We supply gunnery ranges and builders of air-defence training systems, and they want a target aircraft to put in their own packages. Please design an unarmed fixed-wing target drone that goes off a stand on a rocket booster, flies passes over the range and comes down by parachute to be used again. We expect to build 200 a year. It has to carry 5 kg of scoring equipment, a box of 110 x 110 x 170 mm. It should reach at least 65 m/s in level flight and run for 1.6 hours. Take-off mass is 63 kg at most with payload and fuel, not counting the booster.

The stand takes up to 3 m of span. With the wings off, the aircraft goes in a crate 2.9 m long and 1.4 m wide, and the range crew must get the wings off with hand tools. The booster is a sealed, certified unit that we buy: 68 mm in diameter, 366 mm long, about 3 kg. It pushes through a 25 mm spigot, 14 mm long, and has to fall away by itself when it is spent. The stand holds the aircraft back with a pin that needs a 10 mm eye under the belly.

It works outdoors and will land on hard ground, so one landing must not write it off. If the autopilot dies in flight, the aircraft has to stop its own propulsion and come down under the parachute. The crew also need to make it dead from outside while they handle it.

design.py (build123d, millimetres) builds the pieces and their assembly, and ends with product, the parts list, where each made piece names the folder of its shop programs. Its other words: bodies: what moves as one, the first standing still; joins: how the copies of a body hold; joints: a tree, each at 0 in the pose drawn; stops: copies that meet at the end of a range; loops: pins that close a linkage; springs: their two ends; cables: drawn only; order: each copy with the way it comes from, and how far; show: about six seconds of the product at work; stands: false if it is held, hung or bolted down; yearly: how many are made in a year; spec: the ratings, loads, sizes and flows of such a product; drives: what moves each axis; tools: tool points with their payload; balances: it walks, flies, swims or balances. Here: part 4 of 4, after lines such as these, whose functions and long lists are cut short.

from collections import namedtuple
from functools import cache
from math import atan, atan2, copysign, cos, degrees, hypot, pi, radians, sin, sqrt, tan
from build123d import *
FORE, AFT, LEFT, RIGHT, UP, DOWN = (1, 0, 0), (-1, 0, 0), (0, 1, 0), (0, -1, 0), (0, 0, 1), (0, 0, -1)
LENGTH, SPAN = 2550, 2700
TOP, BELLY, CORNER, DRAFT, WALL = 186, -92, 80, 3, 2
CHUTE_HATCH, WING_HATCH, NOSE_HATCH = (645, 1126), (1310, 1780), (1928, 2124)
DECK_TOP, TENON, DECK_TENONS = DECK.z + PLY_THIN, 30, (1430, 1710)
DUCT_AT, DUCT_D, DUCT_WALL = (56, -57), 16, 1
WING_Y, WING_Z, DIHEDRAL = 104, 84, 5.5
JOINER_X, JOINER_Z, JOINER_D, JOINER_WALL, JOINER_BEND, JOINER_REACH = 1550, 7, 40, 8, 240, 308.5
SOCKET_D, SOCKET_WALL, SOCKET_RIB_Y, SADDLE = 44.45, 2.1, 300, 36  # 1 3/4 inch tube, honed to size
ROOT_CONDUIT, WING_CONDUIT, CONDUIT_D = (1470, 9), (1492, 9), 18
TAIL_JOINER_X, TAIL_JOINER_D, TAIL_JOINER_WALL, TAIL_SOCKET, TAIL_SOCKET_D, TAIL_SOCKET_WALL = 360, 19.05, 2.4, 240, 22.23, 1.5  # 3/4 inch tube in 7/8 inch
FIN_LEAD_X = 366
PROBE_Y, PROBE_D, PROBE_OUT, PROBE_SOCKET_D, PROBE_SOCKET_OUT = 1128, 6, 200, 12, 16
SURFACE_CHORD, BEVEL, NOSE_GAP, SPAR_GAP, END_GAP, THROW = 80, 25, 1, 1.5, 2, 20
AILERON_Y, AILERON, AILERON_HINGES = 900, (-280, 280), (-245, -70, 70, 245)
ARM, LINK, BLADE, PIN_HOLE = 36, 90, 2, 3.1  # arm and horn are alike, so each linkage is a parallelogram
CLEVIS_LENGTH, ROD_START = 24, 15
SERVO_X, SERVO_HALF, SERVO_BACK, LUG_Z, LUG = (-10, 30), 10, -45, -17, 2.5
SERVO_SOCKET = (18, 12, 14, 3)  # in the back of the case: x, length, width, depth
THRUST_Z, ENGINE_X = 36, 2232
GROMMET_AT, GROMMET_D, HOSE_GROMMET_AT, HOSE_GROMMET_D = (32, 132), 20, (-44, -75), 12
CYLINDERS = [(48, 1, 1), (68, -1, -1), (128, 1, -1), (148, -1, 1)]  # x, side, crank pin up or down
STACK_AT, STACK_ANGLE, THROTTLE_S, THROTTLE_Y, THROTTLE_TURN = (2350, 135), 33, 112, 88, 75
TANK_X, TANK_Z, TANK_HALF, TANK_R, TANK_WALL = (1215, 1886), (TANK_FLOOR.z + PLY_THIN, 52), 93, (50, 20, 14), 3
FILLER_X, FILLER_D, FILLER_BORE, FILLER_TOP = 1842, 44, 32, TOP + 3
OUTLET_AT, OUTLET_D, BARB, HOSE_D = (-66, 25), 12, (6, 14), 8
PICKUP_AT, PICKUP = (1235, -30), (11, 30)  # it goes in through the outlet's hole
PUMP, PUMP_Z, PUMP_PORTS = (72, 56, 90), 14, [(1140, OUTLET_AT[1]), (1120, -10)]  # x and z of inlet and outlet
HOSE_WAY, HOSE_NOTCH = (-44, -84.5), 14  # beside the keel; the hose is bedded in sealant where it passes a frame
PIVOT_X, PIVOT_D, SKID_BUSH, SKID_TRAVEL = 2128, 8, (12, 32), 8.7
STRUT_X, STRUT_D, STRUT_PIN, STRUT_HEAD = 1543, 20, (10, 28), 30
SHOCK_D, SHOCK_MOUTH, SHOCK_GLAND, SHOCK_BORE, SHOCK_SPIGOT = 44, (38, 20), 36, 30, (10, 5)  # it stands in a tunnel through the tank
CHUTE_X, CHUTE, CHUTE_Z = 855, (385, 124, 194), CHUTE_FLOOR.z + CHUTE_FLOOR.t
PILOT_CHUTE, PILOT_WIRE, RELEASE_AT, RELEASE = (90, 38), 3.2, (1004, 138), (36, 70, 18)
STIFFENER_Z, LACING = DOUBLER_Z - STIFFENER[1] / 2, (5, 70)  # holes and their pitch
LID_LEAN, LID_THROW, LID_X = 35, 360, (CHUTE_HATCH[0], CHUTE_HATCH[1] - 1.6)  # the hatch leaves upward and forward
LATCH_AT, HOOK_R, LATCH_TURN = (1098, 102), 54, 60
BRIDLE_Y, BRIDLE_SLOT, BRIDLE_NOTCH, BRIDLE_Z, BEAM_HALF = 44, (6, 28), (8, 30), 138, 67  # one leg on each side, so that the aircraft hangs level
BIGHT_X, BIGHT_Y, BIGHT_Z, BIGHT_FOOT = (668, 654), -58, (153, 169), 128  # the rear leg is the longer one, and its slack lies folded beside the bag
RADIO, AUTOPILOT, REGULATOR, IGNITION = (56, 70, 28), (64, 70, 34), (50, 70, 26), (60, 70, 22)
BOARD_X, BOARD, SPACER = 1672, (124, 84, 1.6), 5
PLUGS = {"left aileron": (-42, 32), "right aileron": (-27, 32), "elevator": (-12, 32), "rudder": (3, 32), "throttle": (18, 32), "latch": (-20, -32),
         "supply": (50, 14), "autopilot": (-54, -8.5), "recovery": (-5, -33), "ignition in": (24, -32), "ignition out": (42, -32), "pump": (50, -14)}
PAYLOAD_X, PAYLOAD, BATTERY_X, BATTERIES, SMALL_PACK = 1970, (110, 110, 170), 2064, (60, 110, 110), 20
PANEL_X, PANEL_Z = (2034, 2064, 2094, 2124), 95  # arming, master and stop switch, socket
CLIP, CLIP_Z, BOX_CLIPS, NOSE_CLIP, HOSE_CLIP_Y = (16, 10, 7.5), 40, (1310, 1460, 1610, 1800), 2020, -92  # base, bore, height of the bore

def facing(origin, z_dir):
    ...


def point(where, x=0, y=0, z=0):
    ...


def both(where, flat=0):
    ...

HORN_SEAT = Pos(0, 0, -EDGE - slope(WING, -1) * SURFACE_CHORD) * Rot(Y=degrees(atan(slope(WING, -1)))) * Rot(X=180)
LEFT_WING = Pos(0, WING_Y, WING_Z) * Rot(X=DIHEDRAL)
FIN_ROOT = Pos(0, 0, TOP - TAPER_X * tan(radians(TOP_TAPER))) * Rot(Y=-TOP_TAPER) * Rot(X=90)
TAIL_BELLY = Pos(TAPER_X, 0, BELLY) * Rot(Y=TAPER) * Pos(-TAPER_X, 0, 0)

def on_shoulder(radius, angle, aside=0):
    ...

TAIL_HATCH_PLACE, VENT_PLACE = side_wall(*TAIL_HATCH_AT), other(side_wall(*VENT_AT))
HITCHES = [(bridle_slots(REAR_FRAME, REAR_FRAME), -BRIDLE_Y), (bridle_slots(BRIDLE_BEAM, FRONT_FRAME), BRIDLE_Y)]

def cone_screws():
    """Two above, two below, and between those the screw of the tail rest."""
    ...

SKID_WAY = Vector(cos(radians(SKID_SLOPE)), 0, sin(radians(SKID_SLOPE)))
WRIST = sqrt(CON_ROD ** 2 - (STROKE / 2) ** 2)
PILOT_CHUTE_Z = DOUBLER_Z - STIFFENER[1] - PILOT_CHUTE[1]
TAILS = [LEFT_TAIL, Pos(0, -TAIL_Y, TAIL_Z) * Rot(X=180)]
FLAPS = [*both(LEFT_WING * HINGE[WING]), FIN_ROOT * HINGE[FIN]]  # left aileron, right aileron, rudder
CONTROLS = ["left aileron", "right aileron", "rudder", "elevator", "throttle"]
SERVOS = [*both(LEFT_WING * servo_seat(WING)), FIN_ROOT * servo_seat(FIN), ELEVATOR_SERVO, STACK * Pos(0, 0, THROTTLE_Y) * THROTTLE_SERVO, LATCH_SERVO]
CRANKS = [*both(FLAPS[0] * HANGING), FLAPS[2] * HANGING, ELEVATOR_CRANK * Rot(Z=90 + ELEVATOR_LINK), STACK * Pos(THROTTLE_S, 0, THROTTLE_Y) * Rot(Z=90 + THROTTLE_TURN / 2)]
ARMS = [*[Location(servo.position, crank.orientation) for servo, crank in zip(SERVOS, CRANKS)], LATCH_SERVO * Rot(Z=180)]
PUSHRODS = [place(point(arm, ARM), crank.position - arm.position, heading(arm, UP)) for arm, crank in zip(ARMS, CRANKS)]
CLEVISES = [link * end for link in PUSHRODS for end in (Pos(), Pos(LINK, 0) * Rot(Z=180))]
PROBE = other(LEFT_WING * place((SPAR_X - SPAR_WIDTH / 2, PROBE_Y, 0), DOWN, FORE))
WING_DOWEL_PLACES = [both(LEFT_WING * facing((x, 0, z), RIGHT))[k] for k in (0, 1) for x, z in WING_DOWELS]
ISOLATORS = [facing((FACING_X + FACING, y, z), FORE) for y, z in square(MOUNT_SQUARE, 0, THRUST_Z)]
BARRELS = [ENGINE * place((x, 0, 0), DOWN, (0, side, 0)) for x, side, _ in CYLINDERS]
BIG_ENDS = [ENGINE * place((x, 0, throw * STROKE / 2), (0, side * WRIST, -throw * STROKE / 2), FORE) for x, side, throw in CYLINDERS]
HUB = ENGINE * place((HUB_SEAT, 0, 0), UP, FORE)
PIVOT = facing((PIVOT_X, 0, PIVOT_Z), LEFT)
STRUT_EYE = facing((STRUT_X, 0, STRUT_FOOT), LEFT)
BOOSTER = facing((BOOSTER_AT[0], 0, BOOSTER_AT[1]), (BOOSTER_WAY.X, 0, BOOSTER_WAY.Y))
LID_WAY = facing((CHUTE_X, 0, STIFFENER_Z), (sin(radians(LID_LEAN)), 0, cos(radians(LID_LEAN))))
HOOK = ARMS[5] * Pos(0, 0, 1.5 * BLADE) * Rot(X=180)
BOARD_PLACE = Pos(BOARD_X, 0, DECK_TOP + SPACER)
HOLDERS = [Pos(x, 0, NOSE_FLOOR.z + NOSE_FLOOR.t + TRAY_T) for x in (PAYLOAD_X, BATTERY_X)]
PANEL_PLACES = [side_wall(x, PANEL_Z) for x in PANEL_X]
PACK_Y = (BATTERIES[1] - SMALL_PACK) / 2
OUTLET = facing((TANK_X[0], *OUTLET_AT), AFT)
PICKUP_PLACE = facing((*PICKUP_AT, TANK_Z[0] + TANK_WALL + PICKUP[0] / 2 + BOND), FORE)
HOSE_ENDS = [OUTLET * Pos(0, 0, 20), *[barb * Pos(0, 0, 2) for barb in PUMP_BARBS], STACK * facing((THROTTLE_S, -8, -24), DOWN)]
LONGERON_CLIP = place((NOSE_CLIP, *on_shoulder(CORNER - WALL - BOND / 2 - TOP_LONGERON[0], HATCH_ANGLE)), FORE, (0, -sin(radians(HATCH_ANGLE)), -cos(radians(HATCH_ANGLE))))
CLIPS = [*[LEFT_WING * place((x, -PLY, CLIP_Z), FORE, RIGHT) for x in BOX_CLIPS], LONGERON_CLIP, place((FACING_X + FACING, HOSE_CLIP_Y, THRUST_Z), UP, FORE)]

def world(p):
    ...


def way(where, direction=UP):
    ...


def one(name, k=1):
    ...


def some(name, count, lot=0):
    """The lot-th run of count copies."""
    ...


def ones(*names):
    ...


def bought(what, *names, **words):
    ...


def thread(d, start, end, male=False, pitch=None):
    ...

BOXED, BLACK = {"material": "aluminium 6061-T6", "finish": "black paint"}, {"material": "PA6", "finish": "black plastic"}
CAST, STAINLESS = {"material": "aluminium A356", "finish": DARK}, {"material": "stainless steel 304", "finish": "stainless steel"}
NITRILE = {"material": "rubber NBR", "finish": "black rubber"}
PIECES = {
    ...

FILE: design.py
    **bought("grommet 12 x 8 for a 13 mm wall", "Hose grommet", **NITRILE, grams=2),
    **bought("grommet 52 x 43 for a 2 mm wall", "Filler grommet", **NITRILE, grams=7),
    **bought("flat rubber pipe collar 84 x 43 x 2", "Neck collar", **NITRILE, grams=10),
    **bought("ribbed end cap for tube 28 x 3", "Skid end cap", **BLACK, grams=4),
    **bought("lashing strap 25 mm with cam buckle", "Tank strap", "Payload strap", "Battery strap", material="fabric", finish="black fabric", grams=35),
    **bought("vented expanding filler cap 32", "Filler cap", **BOXED, grams=60),
    **bought("vented expanding filler cap 32", "Filler bung", **NITRILE, grams=8),
    **bought("push-in tank bushing for a 12 mm hole", "Tank bushing", **NITRILE, grams=1),
    **bought("push-in tank nipple with two barbs for 5 mm hose", "Tank nipple", material="brass C360", finish="brass", grams=18),
    **bought("weighted fuel pickup for 5 mm hose", "Pickup weight", material="brass C360", finish="brass", grams=24),
    **bought("petrol pump module 7.4 V 0.8 A, 20 l/h at 0.6 bar, with 0.3 l air-trap header tank, filter and relief valve", "Fuel pump", **BOXED, grams=340),
    **bought("ear clamp for 8 mm hose", "Hose clamp", **STAINLESS, grams=1),
    **bought("self-adhesive cable clip 10", "Cable clip", **BLACK, grams=1),
    **bought("pitot probe 6 mm", "Airspeed probe", **STAINLESS, grams=35),
    # The booster's mass is an estimate; its rating and its line of thrust are its supplier's
    **bought("sealed drop-away launch booster, certified unit from a licensed maker", "Booster", material="mild steel S235", finish="#22262a paint", grams=3000),
    **bought("reefed recovery parachute 7.3 m in its bag, with riser and 25 mm bridle, front leg 0.92 m and rear leg 0.97 m free", "Parachute", material="fabric", finish="orange fabric", grams=4000),
    # Packed, the pilot chute presses with 98 N and holds 18 J. Its canopy, folded inside the spring, is left out
    **bought("pilot chute 0.9 m on a compression spring, wire 3.2, outer 90, 6 active coils, free length 400", "Pilot chute spring", material="spring steel", finish="zinc steel", grams=250),
    **bought("automatic parachute ground release 15 kN, armed by the canopy's pull and opening when that ceases", "Ground release", **BOXED, grams=150),
    **bought("shielded four-cylinder ignition module 7.4 V 1.5 A", "Ignition module", **BOXED, grams=320),
    **bought("command and telemetry radio 7.4 V 6 W", "Command radio", **BOXED, grams=240),
    **bought("autopilot with inertial, air data and satellite sensors 7.4 V 3 W", "Autopilot", **BOXED, grams=260),
    **bought("sealed step-down regulator, fused 18-30 V input, 7.4 V 25 A output, with battery voltage and current sense", "Regulator", **BOXED, grams=200),
    **bought("whip antenna, M8 bulkhead stud", "Radio antenna", **BLACK, grams=25, threads=[thread(8, 0, -9, True)]),
    **bought("satellite patch antenna, M8 bulkhead stud", "Satellite antenna", **BLACK, grams=40, threads=[thread(8, 0, -9, True)]),
    **bought("self-contained miss-distance scoring unit", "Scoring unit", material="aluminium 6061-T6", finish="grey paint", grams=5000),
    **bought("lithium-ion battery 22.2 V 7 Ah with protection and thermistor", "Main battery", material="PVC", finish="blue plastic", grams=950),
    **bought("lithium-ion battery 7.4 V 5 Ah with protection and thermistor", "Ignition battery", material="PVC", finish="blue plastic", grams=260),
    **bought("lithium iron phosphate battery 6.6 V 4 Ah with protection and thermistor", "Recovery battery", material="PVC", finish="blue plastic", grams=260),
    **bought("sealed two-pole locking toggle switch 28 V 10 A, M12 bush", "Arming switch", "Master switch", "Ignition stop switch", **BLACK, grams=25, threads=[thread(12, -WALL, 8, True, 1)]),
    **bought("keyed six-pole panel socket 30 V 10 A, M12 bush", "Ground power socket", **BLACK, grams=18, threads=[thread(12, -WALL, 10, True, 1)]),
    **bought("nylon spacer 7 x 3.2 x 5", "Board spacer", material="PA6", finish="white plastic", grams=0.2),
    # Thread lock is a dry nylon patch, which can be undone many times and does not craze the skins.
    **bought("TAPPING 2.9x9.5", "Lug screw", "Cover screw", "Shield screw", "Deck screw", "Floor screw"),
    **bought("TAPPING 2.9x13", "Cone screw", "Tip bumper screw", "Module screw", "Pump screw"),
    **bought("TAPPING 2.9x19", "Rest screw"),
    **bought("TAPPING 2.9x32", "Root plate screw"),
    **bought("ISO7380 M4x10", "Hatch screw, thread lock", "Tailplane screw, thread lock", "Bracket screw, thread lock"),
    **bought("ISO7380 M4x6", "Tray screw, thread lock"),
    **bought("ISO7380 M4x16", "Strut plate screw, thread lock", "Lid screw, thread lock"),
    **bought("ISO4762 M3x6", "Throttle screw, thread lock", "Box screw, thread lock"),
    **bought("ISO4762 M3x10", "Arm screw, thread lock", "Rear horn screw, thread lock", "Hook screw"),
    **bought("ISO4762 M3x12", "Board screw, thread lock"),
    **bought("ISO4762 M3x16", "Front horn screw, thread lock"),
    **bought("ISO4762 M5x10", "Wing screw, thread lock"),
    **bought("ISO4762 M5x20", "Keel screw, thread lock"),
    **bought("ISO4762 M5x25", "Fork screw, thread lock"),
    **bought("ISO4762 M6x25", "Thrust screw, thread lock"),
    **bought("ISO4762 M6x65", "Hub screw, thread lock"),
    **bought("ISO10642 M5x35", "Launch lug screw, thread lock"),
    **bought("ISO10642 M6x55", "Mount screw, thread lock"),
    **bought("ISO4017 M8x80", "Isolator bolt"),
    **bought("ISO4026 M3x4", "Probe set screw, thread lock"),
    **bought("ISO2338 12x24", "Wing dowel"),
    **bought("ISO2338 6x16", "Tailplane dowel"),
    **bought("ISO2338 10x28", "Strut pin"),
    **bought(f"ROD M4x{LINK - 2 * ROD_START}", "Pushrod"),
    **bought("ISO4032 M4", "Clevis lock nut"),
    **bought("ISO4032 M8", "Loop nut"),
    **bought("ISO4035 M8", "Bulkhead nut"),
    **bought("ISO4035 M12x1", "Panel nut"),
    **bought("ISO10511 M3", "Hook nut"),
    **bought("ISO7040 M8", "Isolator nut", "Loop lock nut"),
    **bought("ISO7040 M12", "Hub nut, thread lock"),
    **bought("ISO7089 M5", "Keel washer"),
    **bought("ISO7089 M6", "Thrust washer"),
    **bought("DIN6799 2.3", "Clevis clip"),
    **bought("DIN6799 6", "Skid clip"),
    **bought("CLINCH M3", "Clinch nut"),
    **bought("CLINCH M4", "Keeper nut"),
}

SIDES = ("Left", "Right")
FRAMES = ones("Bay frame", "Thrust frame", "Rear frame", "Front frame", "Firewall")
COVERS = ["Servo cover-1", "Right servo cover-1", "Fin servo cover-1"]
KEEL_NUTS = some("Fork tee nut", 4) + some("Lug tee nut", 2) + some("Keel tee nut", 4)
HUNG = [("Aileron-1", "Left rear spar-1", range(1, 5)), ("Aileron-2", "Right rear spar-1", range(5, 9)), ("Rudder-1", "Fin spar-1", range(9, 12)),
        ("Elevator-1", "Tailplane spar-1", range(12, 15)), ("Elevator-2", "Tailplane spar-2", range(15, 18))]  # surface, spar, hinges
ENGINE_PARTS = [*ones("Engine crankcase", "Engine crankshaft", "Carburettor", "Throttle lever"), *some("Main bearing", 3),
                *[c for name in ("Engine cylinder", "Spark plug", "Piston", "Connecting rod") for c in some(name, 4)]]


def surface_copies(k):
    if k < 3:
        fittings = [*[one(name, k + 1) for name in ("Control horn", "Front horn screw, thread lock", "Rear horn screw, thread lock")], *some("Horn tee nut", 2, k)]
    else:
        fittings = [one("Elevator root plate", k - 2), *some("Root plate screw", 2, k - 3)]
    return [HUNG[k][0], *fittings, *[one("Hinge tongue", n) for n in HUNG[k][2]]]


def arm_copies(k):
    return [one(name, k + 1) for name in ("Servo output", "Servo arm", "Arm screw, thread lock")]


BODIES = {
    "airframe": ["Lower shell-1"],
    "propeller": [*ones("Engine crankshaft", "Drive hub", "Hub washer", "Hub nut, thread lock", "Propeller", "Clamp plate"), *some("Hub screw, thread lock", 6)],
    **{CONTROLS[k]: surface_copies(k) for k in range(3)},
    "elevator": [*surface_copies(3), *surface_copies(4), *ones("Elevator shaft", "Elevator crank", "Elevator crank pin"), *some("Elevator pin", 2)],
    "throttle": ["Throttle lever-1"],
    **{f"{name} servo": arm_copies(k) for k, name in enumerate(CONTROLS)},
    **{f"{name} pushrod": [one("Pushrod", k + 1), *[c for part in ("Clevis", "Clevis lock nut", "Clevis pin", "Clevis clip") for c in some(part, 2, k)]] for k, name in enumerate(CONTROLS)},
    **{f"piston {k}": [one("Piston", k)] for k in range(1, 5)},
    **{f"connecting rod {k}": [one("Connecting rod", k)] for k in range(1, 5)},
    "parachute latch": [*arm_copies(5), *ones("Latch hook", "Hook screw", "Hook nut")],
    "parachute hatch": [*ones("Parachute hatch", "Hatch doubler", "Hatch stiffener", "Latch keeper"), *some("Lid screw, thread lock", 2), *some("Keeper nut", 2)],
    "skid": [*ones("Skid", "Skid bush", "Skid eye"), *some("Skid end cap", 2)],
    "strut": ones("Skid strut", "Strut pin"),
    "booster": ["Booster-1"],
}


def joined(how, first, *others):
    return [[first, copy, how] for copy in others]


def wing_joins(k, side):
    spar, rib, socket_rib, end_rib = (one(name, k) for name in ("Main spar", "Root rib", "Socket rib", "Tip rib"))
    cores, rear = ones(f"{side} nose core", f"{side} rear core"), f"{side} rear spar-1"
    return [*[j for face in ("upper", "lower") for j in joined("glue", f"{side} wing {face} skin-1", spar, rib, socket_rib, end_rib, rear, *cores)],
            *joined("glue", spar, rib, socket_rib, end_rib, *cores), *joined("glue", rear, rib, end_rib), *joined("glue", one("Joiner sleeve", k), rib, socket_rib),
            *joined("glue", one("Sleeve saddle", k), spar, one("Joiner sleeve", k)),
            [f"{side} wing tip-1", end_rib, "glue"], [f"{side} cover frame-1", f"{side} wing lower skin-1", "glue"], *joined("glue", rib, *some("Wing dowel", 2, k - 1))]


def tail_joins(k):
    core, outer, rib, socket_rib, end_rib, spar = (one(f"Tailplane {name}", k) for name in ("core", "outer core", "root rib", "socket rib", "tip rib", "spar"))
    return [*[j for face in "AB" for j in joined("glue", one(f"Tailplane skin {face}", k), core, outer, rib, socket_rib, end_rib, spar)], *joined("glue", one("Tailplane sleeve", k), rib, socket_rib, core),
            *joined("glue", end_rib, one("Tailplane tip", k), spar, outer), *joined("glue", spar, core, outer, socket_rib), *joined("glue", socket_rib, core, outer),
            *joined("glue", rib, *some("Tailplane dowel", 2, k - 1)), *joined("press", one("Elevator pin", k), "Elevator shaft-1", one("Elevator root plate", k)),
            *joined("glue", one("Tail box side", k), *ones("Tail ring", "Fin frame", "Tailplane joiner")), [one("Elevator bush", k), one("Tail box side", k), "glue"]]


JOINS = [
    *[j for half in ones("Lower shell", "Upper shell") for j in joined("glue", half, *FRAMES, *ones("Tail ring", "Fin frame"), *some("Seam longeron", 2), *some("Tail longeron", 2))],
    *[j for k in (1, 2) for j in joined("glue", one("Tail longeron", k), one("Seam longeron", k), *ones("Tail ring", "Bumper frame", "Fin frame", "Bay frame"))],
    *joined("glue", "Tail keel-1", *ones("Bumper frame", "Fin frame")), *[j for liner in some("Bay liner", 2) for j in joined("glue", liner, "Parachute floor-1", *FRAMES[:2])],
    *joined("glue", "Lower shell-1", *ones("Keel", "Tail keel", "Bumper frame"), *some("Tank cradle", 4)), *joined("glue", "Keel-1", *FRAMES[1:]), *joined("glue", "Tank floor-1", *FRAMES[2:4]),
    *joined("glue", "Upper shell-1", *some("Top longeron", 2), *some("Hatch tab", 6), *ones("Anchor bar", "Nose vent", "Fin root rib", "Fin fillet")),
    *[j for strip in some("Seam longeron", 2) + some("Top longeron", 2) for j in joined("glue", strip, *FRAMES)],
    *[j for name, k in (("Parachute floor", 0), ("Cable duct", 0), ("Latch bearer", 1), ("Deck", 2), ("Nose floor", 3)) for j in joined("glue", one(name), *FRAMES[k:k + 2])],
    *[j for k in (1, 2) for j in joined("glue", one("Centre box side", k), *FRAMES[2:4], one("Seam longeron", k), "Deck-1", *some("Landing beam", 2))],
    *[j for beam in some("Landing beam", 2) for j in joined("glue", beam, *ones("Deck", "Shock plate"))], *joined("glue", "Deck-1", *ones("Shock plate", "Neck collar")),
    *joined("glue", "Tank floor-1", *some("Tank cradle", 4)), *joined("glue", "Firewall-1", *ones("Firewall facing", "Nose collar")), ["Anchor bar-1", "Rear frame-1", "glue"],
    *joined("glue", "Bridle beam-1", *ones("Front frame", "Upper shell")), ["Elevator bearer-1", "Fin cleat-2", "glue"], *joined("press", "Elevator crank pin-1", *ones("Elevator shaft", "Elevator crank")),
    *joined("glue", "Centre box side-1", *some("Cable clip", 4)), ["Top longeron-1", "Cable clip-5", "glue"], ["Firewall facing-1", "Cable clip-6", "glue"],
    *joined("glue", "Fin frame-1", *some("Fin cleat", 2), "Elevator bearer-1"), *joined("glue", "Fin post-1", *some("Fin cleat", 2), *ones("Fin frame", "Fin root rib", "Fin core")),
    *[j for side in SIDES for j in joined("glue", f"{side} fin skin-1", *ones("Fin core", "Fin root rib", "Fin tip rib", "Fin spar"))],
    *joined("glue", "Fin tip rib-1", *ones("Fin tip", "Fin spar", "Fin core")), ["Fin cover frame-1", "Left fin skin-1", "glue"],
    *[j for k, side in enumerate(SIDES, 1) for j in wing_joins(k, side) + tail_joins(k)], ["Probe holder-1", "Main spar-2", "glue"],
    *[[one(part, n), host, "glue"] for surface, spar, numbers in HUNG for n in numbers for part, host in (("Hinge fork", spar), ("Hinge tongue", surface))],
    *[[*surface_copies(k)[:2], "glue"] for k in range(5)], *[j for k in range(3) for j in joined("press", HUNG[k][0], *some("Horn tee nut", 2, k))],
    *[j for k in range(6) for j in joined("press", one("Hatch tab", k + 1), *some("Hatch tee nut", 2, k))], *joined("press", "Deck-1", *some("Deck tee nut", 4), *some("Board tee nut", 4)),
    *joined("press", "Electronics tray-1", *some("Clinch nut", 4)), *joined("press", "Skid-1", *some("Skid end cap", 2)), *joined("press", "Keel-1", *KEEL_NUTS),
    *joined("press", "Fuel tank-1", *ones("Filler bung", "Filler grommet", "Tank bushing")), ["Tank bushing-1", "Tank nipple-1", "press"],
    *joined("glue", "Hatch doubler-1", *ones("Parachute hatch", "Hatch stiffener")), ["Skid strut-1", "Strut pin-1", "press"],
    *joined("press", "Latch keeper-1", *some("Keeper nut", 2)), *joined("weld", "Skid-1", *ones("Skid bush", "Skid eye")),  # TIG; the weldment is then quenched and tempered as one
    *[j for band in some("Tank strap", 2) for j in ([band, "Fuel tank-1", "tie"], [band, "Tank floor-1", "glue"])],
    *joined("tie", "Payload strap-1", *ones("Scoring unit", "Nose floor")), *joined("tie", "Battery strap-1", *ones("Ignition battery", "Recovery battery", "Nose floor")),
    # The parachute is drawn packed. Its riser ends in the ground release, which the bridle ties to two frames; the pickup weight hangs on its hose
    ["Parachute-1", "Parachute floor-1", "rests"], ["Ground release-1", "Parachute-1", "rests"], ["Pickup weight-1", "Fuel tank-1", "rests"],
]


def joint(name, where, on="airframe", kind="hinge", **words):
    return {"name": name, "type": kind, "on": on, "moves": name, "at": world(where.position), "axis": way(where), **words}


def pinned(first, second, where):
    return {"between": [first, second], "at": world(where.position), "axis": way(where)}


JOINTS = [
    joint("propeller", HUB),
    *[joint(name, crank, range=[-THROTTLE_TURN, 0] if name == "throttle" else [-THROW, THROW]) for name, crank in zip(CONTROLS, CRANKS)],
    *[joint(f"{name} servo", arm) for name, arm in zip(CONTROLS, ARMS)],
    *[joint(f"{name} pushrod", link, f"{name} servo") for name, link in zip(CONTROLS, PUSHRODS)],
    *[joint(f"connecting rod {k}", end, "propeller") for k, end in enumerate(BIG_ENDS, 1)],
    *[joint(f"piston {k}", barrel * Pos(0, 0, WRIST), kind="slide") for k, barrel in enumerate(BARRELS, 1)],
    joint("parachute latch", HOOK, range=[0, LATCH_TURN]),
    # The pilot chute's spring throws the hatch clear. The hatch is laced to its cap, and comes down with it.
    joint("parachute hatch", LID_WAY, kind="slide", range=[0, LID_THROW], comes_out=True, after={"parachute latch": LATCH_TURN}, holds_by=["Latch hook-1", "Latch keeper-1"]),
    joint("skid", PIVOT, range=[0, SKID_TRAVEL]),
    joint("strut", Pos(STRUT_X, 0, BELLY + SHOCK_GLAND), kind="slide"),
    joint("booster", BOOSTER, kind="slide", range=[0, 400], comes_out=True, holds_by="load"),
]
LOOPS = [*[pinned(f"{name} pushrod", name, link * Pos(LINK, 0)) for name, link in zip(CONTROLS, PUSHRODS)],
         *[pinned(f"connecting rod {k}", f"piston {k}", barrel * facing((0, 0, WRIST), LEFT)) for k, barrel in enumerate(BARRELS, 1)],
         {**pinned("skid", "strut", STRUT_EYE), "type": "slot", "along": list(FORE)}]
DRIVES = [{"joint": "propeller", "by": ones("Engine crankcase", "Engine crankshaft"), "rated": 16, "peak": 18, "speed": 6500 * 6},
          *[{"joint": name, "by": [one("Servo case", k), one("Servo output", k)], "rated": 4, "peak": 6, "speed": 170} for k, name in enumerate([*CONTROLS, "parachute latch"], 1)]]


def put(copies, direction=None, travel=40, **words):
    step = {"put": [copies] if isinstance(copies, str) else list(copies), **words}
    return {**step, "from": list(direction), "travel": travel} if direction else step


def moved(direction, travel):
    return list(Vector(direction) * travel)


def group(name, steps, direction=None, travel=40, **words):
    return [{"group": name, "steps": steps}, put(f"@{name}", direction, travel, **words)]


def servo_steps(k, direction, travel=60):
    case, output, arm, screw = [one("Servo case", k + 1), *arm_copies(k)]
    out = way(SERVOS[k])
    hook = [put("Latch hook-1", out), put("Hook screw-1", out), put("Hook nut-1", way(SERVOS[k], DOWN), 10)] * (k == 5)
    screws = some("Throttle screw, thread lock", 4) if k == 4 else some("Lug screw", 4, min(k, 4))
    if k < 3:
        return [*group(f"servo {k + 1}", [put([case, output]), put(arm, out), put(screw, out)], direction, travel), put(screws, out, 15)]
    return [put([case, output], direction, travel), put(screws, out, 15), put(arm, out), *hook, put(screw, out)]


def cover_steps(k):
    inward, outward = (way(SERVOS[k], (0, side * (-1) ** k, 0)) for side in (-1, 1))
    return [*group(f"cover {k + 1}", [put(COVERS[k]), *servo_steps(k, inward)], outward), put(some("Cover screw", 4, k), outward)]


def pushrod_steps(k):
    ends = list(zip((2 * k + 1, 2 * k + 2), CLEVISES[2 * k:]))
    steps = [put(one("Pushrod", k + 1)), *[put(one(name, n), way(end, AFT)) for n, end in ends for name in ("Clevis lock nut", "Clevis")]]
    path = [moved(way(ARMS[k], FORE), 20)] + [moved(AFT, 240)] * (CONTROLS[k] == "elevator")
    return [*group(f"pushrod {k + 1}", steps, path=path), put(some("Clevis pin", 2, k), way(ARMS[k]), 15), *[put(one("Clevis clip", n), way(end, AFT), 8) for n, end in ends]]


def surface_steps(k):
    surface, fitting, *screws = surface_copies(k)[:4]
    line = FLAPS[k] if k < 3 else TAILS[k - 3]
    side = way(line * HORN_SEAT) if k < 3 else way(line, RIGHT)
    hinges = [put([one("Hinge fork", n), one("Hinge tongue", n)], way(line, FORE)) for n in HUNG[k][2]]
    nuts = [put(some("Horn tee nut", 2, k), way(line * HORN_SEAT, DOWN))] * (k < 3)
    return group(f"surface {k + 1}", [put(surface), *nuts, put(fitting, side), put(screws, side), *hinges], way(line, AFT), 120)


def wing_steps(k):
    side, n, wing = SIDES[k], k + 1, both(LEFT_WING)[k]
    above, below, outboard, inboard = way(wing), way(wing, DOWN), way(WING_DOWEL_PLACES[2 * k], DOWN), way(WING_DOWEL_PLACES[2 * k])
    probe = [put("Probe holder-1", FORE), put("Airspeed probe-1", FORE, 130), put("Probe set screw, thread lock-1", below)] * k
    steps = [put(one("Root rib", n)), put(some("Wing dowel", 2, k), outboard), put(one("Main spar", n), outboard), put(one("Socket rib", n), AFT),
             put(one("Sleeve saddle", n), above, 60), put(one("Joiner sleeve", n), inboard, 320), put(f"{side} rear spar-1", above, 60), put(one("Tip rib", n), outboard), put(f"{side} nose core-1", FORE, 150),
             put(f"{side} rear core-1", above, 80), *probe, put(f"{side} wing lower skin-1", below, 60), put(f"{side} cover frame-1", above, 70), put(f"{side} wing upper skin-1", above, 60),
             put(one("Tip bumper", n), outboard), put(some("Tip bumper screw", 2, k), outboard), put(f"{side} wing tip-1", outboard), *cover_steps(k), *surface_steps(k), *pushrod_steps(k)]
    return [*group(f"{side.lower()} wing", steps, outboard, JOINER_REACH + 20), put(one("Wing screw, thread lock", n), below)]


def tailplane_steps(k):
    def part(name):
        return one(f"Tailplane {name}", k + 1)
    above, below, outboard = (way(TAILS[k], d) for d in (UP, DOWN, LEFT))
    steps = [put(part("root rib")), put(some("Tailplane dowel", 2, k), outboard), put(part("sleeve"), outboard), put(part("core"), below), put(part("socket rib"), outboard), put(part("outer core"), outboard),
             put(part("spar"), AFT), put(part("tip rib"), outboard), put(part("skin B"), below), put(part("skin A"), above), put(part("tip"), outboard), *surface_steps(k + 3)]
    return [*group(f"tailplane {k + 1}", steps, outboard, TAIL_SOCKET + 20), put(part("screw, thread lock"), above), put(one("Elevator pin", k + 1), DOWN, 20)]


def isolator_steps():
    return [put(some("Engine isolator", 4), AFT), put(some("Isolator sleeve", 4), AFT, 60), put(some("Rebound cushion", 4), FORE), put(some("Isolator washer", 4, 1), FORE), put(some("Isolator bolt", 4), FORE, 90)]


FIN_UP = way(FIN_ROOT, LEFT)
ONTO_TENONS = [[12, 0, 0], [0, 0, 320]]
ORDER = [
    # The framework, on a jig that sets the frames' stations
    put("Keel-1"), put(KEEL_NUTS, UP), put("Thrust frame-1", AFT), put("Booster seat-1", AFT), put(some("Thrust washer", 4), FORE), put(some("Thrust screw, thread lock", 4), FORE),
    put("Parachute floor-1", AFT), put("Bay frame-1", AFT), put("Cable duct-1", AFT, 440), put(some("Bay liner", 2), UP, 240),
    put("Latch bearer-1", FORE), *servo_steps(5, RIGHT), put("Rear frame-1", path=ONTO_TENONS),
    # Tank, deck and nose
    *group("tank", [put("Tank floor-1"), put(some("Tank cradle", 4), DOWN), put("Fuel tank-1", UP, 80), put(some("Tank strap", 2), in_place="wound")], UP, 320),
    put("Pickup weight-1", path=[[0, *list(OUTLET.position - PICKUP_PLACE.position)[1:]], moved(AFT, 110), moved(UP, 200)]),
    put("Tank bushing-1", AFT), put("Tank nipple-1", AFT, 50), put("Hose clamp-1", AFT),
    *group("deck", [put("Deck-1"), put(some("Deck tee nut", 4) + some("Board tee nut", 4), DOWN), put(some("Landing beam", 2), UP), put("Shock plate-1", DOWN)], path=ONTO_TENONS),
    put("Neck collar-1", UP, 140), put("Front frame-1", FORE, 80), put("Bridle beam-1", UP, 60),
    *group("nose floor", [put("Nose floor-1"), put(ones("Payload tray", "Battery tray"), UP), put(some("Floor screw", 8), UP)], FORE, 280), put("Firewall-1", FORE),
    # Tail frames and longerons: every strip is laid into its glue from the side
    put("Tail longeron-1", LEFT), put(ones("Tail ring", "Bumper frame", "Fin frame"), RIGHT), put("Tail longeron-2", RIGHT), put("Tail keel-1", DOWN),
    put(some("Fin cleat", 2), AFT), put("Elevator bearer-1", AFT), put("Tail box side-1", LEFT), put("Tail box side-2", RIGHT), put("Elevator bush-1", LEFT), put("Elevator bush-2", RIGHT),
    put("Seam longeron-1", LEFT), put("Seam longeron-2", RIGHT), put("Centre box side-1", way(WING_DOWEL_PLACES[0], DOWN)), put("Centre box side-2", way(WING_DOWEL_PLACES[2], DOWN)),
    *[put(one("Top longeron", k), way(seat, DOWN)) for k, seat in enumerate(both(LONGERON_CLIP), 1)],
    # Lower shell and belly fittings
    put("Lower shell-1", DOWN, 120), put("Tail bumper-1", DOWN), put(some("Keel washer", 2), way(TAIL_BELLY)), put(some("Keel screw, thread lock", 2), way(TAIL_BELLY)),
    put("Heat shield-1", DOWN), put(some("Shield screw", 4), way(TAIL_BELLY, DOWN)),
    put(ones("Skid fork", "Launch lug"), DOWN), put(some("Fork screw, thread lock", 4) + some("Launch lug screw, thread lock", 2), DOWN, 70),
    put("Firewall facing-1", FORE), put(ones("Grommet", "Hose grommet"), FORE), put("Ignition module-1", FORE, 60), put(some("Module screw", 2), FORE),
    # Electrics
    *[put(one("Cable clip", k), path=[moved(way(clip), 45), moved(UP, 120)]) for k, clip in enumerate(CLIPS, 1)], put(some("Tray isolator", 4), UP),
    *group("tray", [put("Electronics tray-1"), put(some("Clinch nut", 4), DOWN), put(ones("Command radio", "Autopilot", "Radio antenna", "Satellite antenna"), UP),
                    put(some("Box screw, thread lock", 4), UP), put(some("Bulkhead nut", 2), DOWN)], UP, 130),
    put(some("Tray screw, thread lock", 4), UP), put(some("Board spacer", 4), UP), put("Power board-1", UP), put(some("Board screw, thread lock", 4), UP), put("Regulator-1", UP), put(some("Deck screw", 2), UP),
    # Closing the body
    *group("upper shell", [put("Upper shell-1"), put([*some("Hatch tab", 4), "Anchor bar-1"], DOWN), put(some("Hatch tee nut", 8), DOWN),
                           put(some("Hatch tab", 2, 2), way(TAIL_HATCH_PLACE, DOWN)), put(some("Hatch tee nut", 4, 2), way(TAIL_HATCH_PLACE, DOWN)), put(some("Loop washer", 2), UP),
                           *group("loop", [put("Spine loop-1"), put(some("Loop nut", 2), DOWN, 60)], UP, 60), put(some("Loop lock nut", 2), DOWN)], UP, 220),
    put("Filler grommet-1", UP), put("Nose vent-1", way(VENT_PLACE)), put("Nose collar-1", FORE, 80),
    put(ones("Arming switch", "Master switch", "Ignition stop switch", "Ground power socket"), path=[moved(way(PANEL_PLACES[0], DOWN), 90), moved(AFT, 60), moved(UP, 150)]),
    put(some("Panel nut", 4), way(PANEL_PLACES[0])),
    *group("pump", [put("Fuel pump-1"), put(["Hose clamp-2", "Hose clamp-3"], RIGHT)], path=[moved(AFT, 200), moved(UP, 240)]), put(some("Pump screw", 2), AFT, 160),
    # Skid
    put(ones("Shock absorber", "Skid strut"), DOWN, 160), put("Strut plate-1", DOWN, 110), put(some("Strut plate screw, thread lock", 4), DOWN),
    *group("skid", [put("Skid-1"), put("Skid bush-1", LEFT), put("Skid eye-1", UP), put("Skid end cap-1", AFT), put("Skid end cap-2", tuple(SKID_WAY))], DOWN, 60),
    put(ones("Skid pin", "Strut pin"), LEFT, 60), put("Skid clip-1", way(PIVOT, AFT), 15),
    # Tail and wings. The elevator servo goes in through the tail hatch
    put("Tailplane joiner-1", LEFT, 450), *servo_steps(3, LEFT, 180), put("Elevator crank-1", AFT, 200), put("Elevator shaft-1", LEFT, 220), put("Elevator crank pin-1", AFT, 160), *pushrod_steps(3),
    put("Tail hatch-1", way(TAIL_HATCH_PLACE)), put(some("Hatch screw, thread lock", 4, 2), way(TAIL_HATCH_PLACE)),
    *tailplane_steps(0), *tailplane_steps(1),
    *group("fin", [put("Fin core-1"), put("Fin post-1", RIGHT), put("Fin root rib-1", DOWN, 140), put("Fin spar-1", RIGHT), put("Fin tip rib-1", FIN_UP), put("Left fin skin-1", LEFT),
                   put("Fin cover frame-1", RIGHT), put("Right fin skin-1", RIGHT), put("Fin tip-1", FIN_UP), *cover_steps(2), *surface_steps(2), *pushrod_steps(2)], UP, 140),
    put("Fin fillet-1", UP), put("Tail cone-1", AFT), *[put(one("Cone screw", k), way(screw)) for k, screw in enumerate(cone_screws()[:4], 1)],
    *[put(copy, way(cone_screws()[4])) for copy in ones("Tail rest", "Rest screw")],
    put("Wing joiner-1", path=[moved(LEFT, WING_Y), moved(way(WING_DOWEL_PLACES[2]), 440)]), *wing_steps(0), *wing_steps(1),
    # Engine and propeller
    *group("engine", [put(ENGINE_PARTS), put(some("Mount standoff", 4), AFT), *group("mount", [put("Mount plate-1"), *isolator_steps()], AFT), put(some("Mount screw, thread lock", 4), AFT, 60),
                      put("Throttle bracket-1", LEFT), put(some("Bracket screw, thread lock", 2), LEFT), *servo_steps(4, LEFT), *pushrod_steps(4), put("Hose clamp-4", RIGHT, 15)], FORE, 80),
    *[put(one(name, k), path=[moved(AFT, 20), [0, -seat.position.Y, PANEL_Z - seat.position.Z], moved(AFT, 60), moved(UP, 130)])
      for k, seat in enumerate(ISOLATORS, 1) for name in ("Isolator washer", "Isolator nut")],
    put("Drive hub-1", FORE, 70), put("Hub washer-1", FORE), put("Hub nut, thread lock-1", FORE),
    put("Propeller-1", FORE, 60), put("Clamp plate-1", FORE), put(some("Hub screw, thread lock", 6), FORE, 70),
    # Payload, batteries, parachute, hatches and booster
    put("Scoring unit-1", path=[moved(UP, 42), moved(FORE, 50), moved(UP, 210)]), put("Main battery-1", UP, 250), put(ones("Ignition battery", "Recovery battery"), UP, 250),
    put(ones("Payload strap", "Battery strap"), in_place="threaded"), put("Parachute-1", UP, 240), put(ones("Pilot chute spring", "Ground release"), UP, 80),
    *group("keeper", [put("Latch keeper-1"), put(some("Keeper nut", 2), DOWN)], path=[moved(DOWN, 2), moved(AFT, 11), moved(UP, 60)]),
    *group("parachute hatch", [put("Parachute hatch-1"), put("Hatch doubler-1", DOWN), put("Hatch stiffener-1", DOWN)], way(LID_WAY), 60),
    put(some("Lid screw, thread lock", 2), UP), put(ones("Equipment hatch", "Nose hatch"), UP), put(some("Hatch screw, thread lock", 8), UP), put(ones("Filler cap", "Filler bung"), UP),
    put("Booster-1", way(BOOSTER), 200),
]


def lead(d, *corners, finish="black rubber"):
    """A cable along straight runs, with its corners rounded."""
    spots = [Vector(c) for c in corners]
    runs = [b - a for a, b in zip(spots, spots[1:])]
    stations = [(spots[0], runs[0])]
    for k, (spot, before, after) in enumerate(zip(spots[1:], runs, runs[1:])):
        room = min(before.length * (0.9 if k == 0 else 0.48), after.length * (0.9 if k == len(runs) - 2 else 0.48))
        back = min(max(5 * d * tan(radians(before.get_angle(after)) / 2), d), room)
        stations += [(spot - before.normalized() * back, before), (spot + after.normalized() * back, after)]
    stations.append((spots[-1], runs[-1]))
    return {"d": d, "finish": finish, "through": [["airframe", world(spot), list(run.normalized())] for spot, run in stations]}


def plug(name, height):
    x, y = PLUGS[name]
    return [point(BOARD_PLACE, x, y, BOARD[2]), (BOARD_X + x, y, height)]


def in_wing(side, *spots):
    return [(p.X, side * p.Y, p.Z) for p in (point(LEFT_WING, *spot) for spot in spots)]


def servo_plug(k, y=0, out=20):
    """Straight into the socket of servo k."""
    return [point(SERVOS[k], SERVO_SOCKET[0], y, SERVO_BACK + z) for z in (-out, SERVO_SOCKET[3])]


def through_ribs(side, lane):
    (root_x, z), x = ROOT_CONDUIT, WING_CONDUIT[0]
    return in_wing(side, (root_x + lane, -32, z), (root_x + lane, 40, z), (x + lane, SOCKET_RIB_Y - 40, z))


def aileron_lead(side):
    (x, z), k = WING_CONDUIT, side < 0
    return lead(3, *plug(CONTROLS[k], 128), (1605, side * 30, 128), (ROOT_CONDUIT[0] - 4, side * 42, 128), *through_ribs(side, -4), *in_wing(side, (x - 4, AILERON_Y - 100, z)),
                servo_plug(k, -side * 9, 12)[0], servo_plug(k, -side * 5)[1])


LANES = [(2.1, 2.1), (-2.1, 2.1), (-2.1, -2.1), (2.1, -2.1)]


def clipped(k, lane, heading_x=1):
    """Straight through clip k, forward or aft."""
    return [point(CLIPS[k], x * heading_x, lane[0], CLIP[2] + lane[1]) for x in (-25, 25)]

def aft_loom(name, k):
    """Along the left wall and through the rear frame."""
    return [*plug(name, 126 + 4 * k), *[spot for n in (2, 1, 0) for spot in clipped(n, LANES[k], -1)], (1235, 66, 84 + 4 * k), (1178, 66, 84 + 4 * k)]


def fore_loom(k):
    """Along the left wall and through the front frame."""
    y, z = 66 - LANES[k][1], 120 + LANES[k][0]
    return [*clipped(3, LANES[k]), (1862, y, z), (1925, y, z), *clipped(4, LANES[k])]


def hose(k, *corners):
    """From one barb to the next."""
    return lead(HOSE_D, HOSE_ENDS[k].position, *corners, point(HOSE_ENDS[k + 1], z=36), HOSE_ENDS[k + 1].position)


def terminal(k, x, out=20):
    """Straight out of the back of a switch, or of the socket."""
    back = -16 if k == 3 else -24
    return [point(PANEL_PLACES[k], x, 0, z) for z in (back, back - out)]


def bridle_leg(k, *outside, bight=False):
    """From the ground release, out through its own notch, under tear tape along the shell, and round the top of a frame."""
    (behind, before), y = HITCHES[k]
    (x, z), notch, low = RELEASE_AT, CHUTE_HATCH[1] + BRIDLE_NOTCH[0] / 2, STIFFENER_Z + 2
    out, back = ([(x, BIGHT_Y, level), (turn, BIGHT_Y, level), (turn, BIGHT_Y, BIGHT_FOOT)] for turn, level in zip(BIGHT_X, BIGHT_Z))
    inside = out + back[::-1] if bight else [(x + 6, y, z + 12)]
    return lead(2, (x, copysign(RELEASE[1] / 2, y), z + 9), *inside, (1040, y, low), (notch, y, low), (notch, y, TOP + 6), *outside,
                (behind, y, TOP + 6), (behind, y, BRIDLE_Z - 10), (before, y, BRIDLE_Z - 10), (before, y, TOP), finish="#2f3a2c fabric")


def ducted(lane):
    return [(1110, DUCT_AT[0], DUCT_AT[1] + lane), (610, DUCT_AT[0], DUCT_AT[1] + lane), (530, 50, -20 + lane), (470, 50, -20 + lane)]


def plug_lead(k):
    x, side, _ = CYLINDERS[k]
    z, x, y = THRUST_Z + (6 if k > 1 else -6), ENGINE_X + x, side * 163
    last = [(2226, y, 84), (x, y, 84), (x, y, THRUST_Z + 10)] if k > 1 else [(2228, y, THRUST_Z), (x - 10, y, THRUST_Z)]
    return lead(5, (2173, side * IGNITION[0] / 2, z), (2173, side * 64, z), (2224, side * 68, z), *last)


# Rails
#   22.2 V, 7.2 A at most: main battery, outside master switch, regulator. With that switch off all five flight servos are dead.
#   7.4 V, 25 A: regulator to the power board's supply plug. All six servos stalled (3 A each, 4 A fuses) and the autopilot with its radio (1.3 A) draw 19.3 A.
#   6.6 V, 4.3 A: recovery battery, outside arming switch, power board. It lies below the rail above, and so stays full until that fails.
#     The latch servo and the autopilot each have a fuse and an ideal diode from that rail, and a fuse and a diode from this one; the watchdog lives on either branch.
#     The arming switch's second pole cuts the latch servo off, so the hatch cannot open on the ground.
#   7.4 V, 2.3 A: ignition battery, outside stop switch, the watchdog's transistor on the power board, ignition module and fuel pump.
#   The socket has a pair of poles for each battery: it charges all three, and floats the main one on ground power.
# Each servo has a three-core lead with a plug at both ends, and holds its own driver and potentiometer.
# The crank pickup goes to the ignition module; speed and head temperature share one lead to the autopilot.
# The autopilot reads the main battery through the regulator's sense lead, and the other two through the power board.
# The stop switch, a recovery command or a silent autopilot cuts ignition and pump; in the last two cases the watchdog then opens the latch.
# The watchdog's firmware and the autopilot's settings are no part of this design
PACK_TOP, REGULATOR_TOP = HOLDERS[1].position.Z + BATTERIES[2], DECK_TOP + REGULATOR[2]
CABLES = [
    aileron_lead(1), aileron_lead(-1),
    lead(3, *aft_loom("elevator", 0), *ducted(-2.5), (440, -72, -10), (375, -76, 15), *servo_plug(3)),
    lead(3, *aft_loom("rudder", 1), *ducted(2.5), (415, 10, 0), (405, 10, 125), (FIN_LEAD_X, 0, 145), (FIN_LEAD_X, 0, 186), servo_plug(2)[1]),
    lead(3, *aft_loom("latch", 2), *servo_plug(5)),
    lead(3, *aft_loom("pump", 3), (1178, 52, 34), (1160, 48, 34), (1160, PUMP[1] / 2, 34)),
    lead(3, *plug("throttle", 112), *fore_loom(0), (2120, 32, 135), (2215, 32, 135), *servo_plug(4, out=12)),
    lead(5, (2084, 10, PACK_TOP), (2084, 10, 92), *terminal(1, 5, 36)[::-1], finish="red rubber"),  # main battery to master switch
    lead(5, *terminal(1, -5), (2020, 68, 84), (1930, 64, 86), (1870, 58, 92), (1820, 24, 114), (1784, 22, 114), (1784, 22, REGULATOR_TOP), finish="red rubber"),
    lead(6, (1764, 14, REGULATOR_TOP), (1764, 14, 110), *plug("supply", 110)[::-1], finish="red rubber"),
    lead(4, (2039, -PACK_Y, PACK_TOP), (2039, -PACK_Y, 87), terminal(0, 5)[0], finish="red rubber"),  # recovery battery to arming switch
    lead(5, *terminal(0, -5), (1930, 66, 98), (1870, 62, 102), (1810, 48, 104), (1790, -32, 104), *plug("recovery", 104)[::-1], finish="red rubber"),
    lead(4, (2089, PACK_Y, PACK_TOP), (2089, PACK_Y, 92), terminal(2, -5)[0], finish="red rubber"),  # ignition battery to stop switch
    lead(4, *terminal(2, 5), (2095, 70, 145), *fore_loom(3)[::-1], *plug("ignition in", 122)[::-1], finish="red rubber"),
    *[lead(3, *terminal(3, x, 14), (PANEL_X[3] + x, y, 88), (PANEL_X[3] + x, y, 40), (BATTERY_X + BATTERIES[0] / 2, y, 40), finish="red rubber")
      for x, y in ((-4, PACK_Y), (0, 0), (4, -PACK_Y))],  # charging
    lead(4, *plug("ignition out", 117), *fore_loom(2), (2120, 27, 132), (2184, 27, 132), (2178, 20, 95), (2178, 20, THRUST_Z + IGNITION[1] / 2)),
    lead(6, *plug("autopilot", 142), (1440, -8.5, 142), (1440, -8.5, 111.5)),
    lead(3, (1760, -20, REGULATOR_TOP), (1760, -20, 142), (1440, -20, 142), (1440, -20, 111.5)),  # battery sense
    lead(4, (1400, 10, 111.5), (1400, 10, 132), (1364, 10, 132), (1364, 10, 105.5)),  # autopilot to radio
    lead(3, (1340, 20, 105.5), (1340, 20, 120), (1312, 28, 120), (1312, 28, 84), (1312, 7, 84)),  # radio to its antenna
    lead(2, (1451, 0, 84), (1460, 0, 84)),  # autopilot to its antenna
    lead(3, (1420, 20, 111.5), (1420, 20, 150), (1720, 50, 150), *fore_loom(1), (2120, 32, 129), (2216, 32, 129), (2280, 112, 104), (2280, 112, THRUST_Z + 42)),  # engine sensors
    lead(3, (ENGINE_X + 204, 0, THRUST_Z - 46), (ENGINE_X + 204, 0, -28), (2390, 16, -26), (2215, 14, -24), (2174, 18, -22), (2174, 18, THRUST_Z - IGNITION[1] / 2)),  # crank pickup
    *[plug_lead(k) for k in range(4)],
    lead(4, (1451, -26, 102), (1474, -26, 102), *through_ribs(-1, 4), *in_wing(-1, (1496, 400, 9), (1496, 700, 15), (1496, 1000, 15), (1496, PROBE_Y, 8), (1545, PROBE_Y, 0)),
         point(PROBE, z=-10), finish="clear"),  # airspeed tube
    hose(0),  # tank to pump
    # One unbroken hose runs under the floors from the pump to the carburettor, fire-sleeved ahead of the firewall
    hose(2, point(HOSE_ENDS[2], z=38), (1124, -66, -70), (1176, *HOSE_WAY), (2070, *HOSE_WAY), (2115, *HOSE_GROMMET_AT), (2194, *HOSE_GROMMET_AT), (2178, -96, -36),
         *clipped(5, (0, 0)), (2176, -94, 126), (2196, -44, 134), (2252, -52, 132)),
    lead(6, point(OUTLET, z=-BARB[1] - TANK_WALL - 4), (1320, *OUTLET_AT), *[point(PICKUP_PLACE, z=z) for z in (85, PICKUP[1] + BARB[1])], finish="yellow rubber"),  # pickup in the tank
    bridle_leg(0, bight=True),
    bridle_leg(1, *[(x, *on_shoulder(CORNER + 3, angle)) for x, angle in ((1170, 12), (1225, 31), (1280, 50), (1790, 50), (1818, 36), (1845, 22))]),
]

product = {
    "name": "Rocket-launched fixed-wing target drone",
    "yearly": 200,
    "pieces": PIECES,
    "bodies": BODIES,
    "joins": JOINS,
    "joints": JOINTS,
    "loops": LOOPS,
    "drives": DRIVES,
    "stops": [{"joint": "skid", "at": 0, "between": ones("Skid strut", "Shock absorber")},
              {"joint": "skid", "at": SKID_TRAVEL, "between": ones("Skid", "Strut plate")}],
    "springs": [{"copy": "Pilot chute spring-1", "from": ["airframe", world((CHUTE_X, 0, PILOT_CHUTE_Z))], "to": ["parachute hatch", world((CHUTE_X, 0, PILOT_CHUTE_Z + PILOT_CHUTE[1]))]}],
    "cables": CABLES,
    "order": ORDER,
    "tools": [{"on": "Payload tray-1", "at": world(HOLDERS[0].position), "payload_kg": 5}],
    # It flies, trimmed by its autopilot. On the ground it lies on its launch stand, or on its skid and one wingtip
    "balances": True,
    "stands": False,
    "show": [{"move": {"propeller": 1080, "booster": 400, "elevator": -12}, "seconds": 1.2, "steady": True},
             {"move": {"propeller": 2160, "left aileron": THROW, "right aileron": THROW, "rudder": THROW, "elevator": THROW}, "seconds": 1.2, "steady": True},
             {"move": {"propeller": 3240, "left aileron": -THROW, "right aileron": -THROW, "rudder": -THROW, "elevator": -THROW}, "seconds": 1.2, "steady": True},
             {"move": {"propeller": 3600, "left aileron": 0, "right aileron": 0, "rudder": 0, "elevator": 0, "throttle": -THROTTLE_TURN}, "seconds": 1},
             {"move": {"parachute latch": LATCH_TURN}, "seconds": 0.6},
             {"move": {"parachute hatch": LID_THROW}, "seconds": 1}],
    # 63 kg at take-off, less about 9.5 kg of fuel, plus an estimated 3 kg of booster. The flow is the vented tank's; beyond its outlet the petrol runs in hoses.
    "spec": {"size": [LENGTH, SPAN, None], "grams": 56500, "volts": 22.2, "watts": 40, "run_hours": 1.6, "use": "outdoor", "rpm": 6500,
             "flows": [{"of": "petrol", "bar": 0.1, "in": world((FILLER_X, 0, TOP - 30)), "out": world(point(HOSE_ENDS[0], z=5)), "bore": 3}]},
}
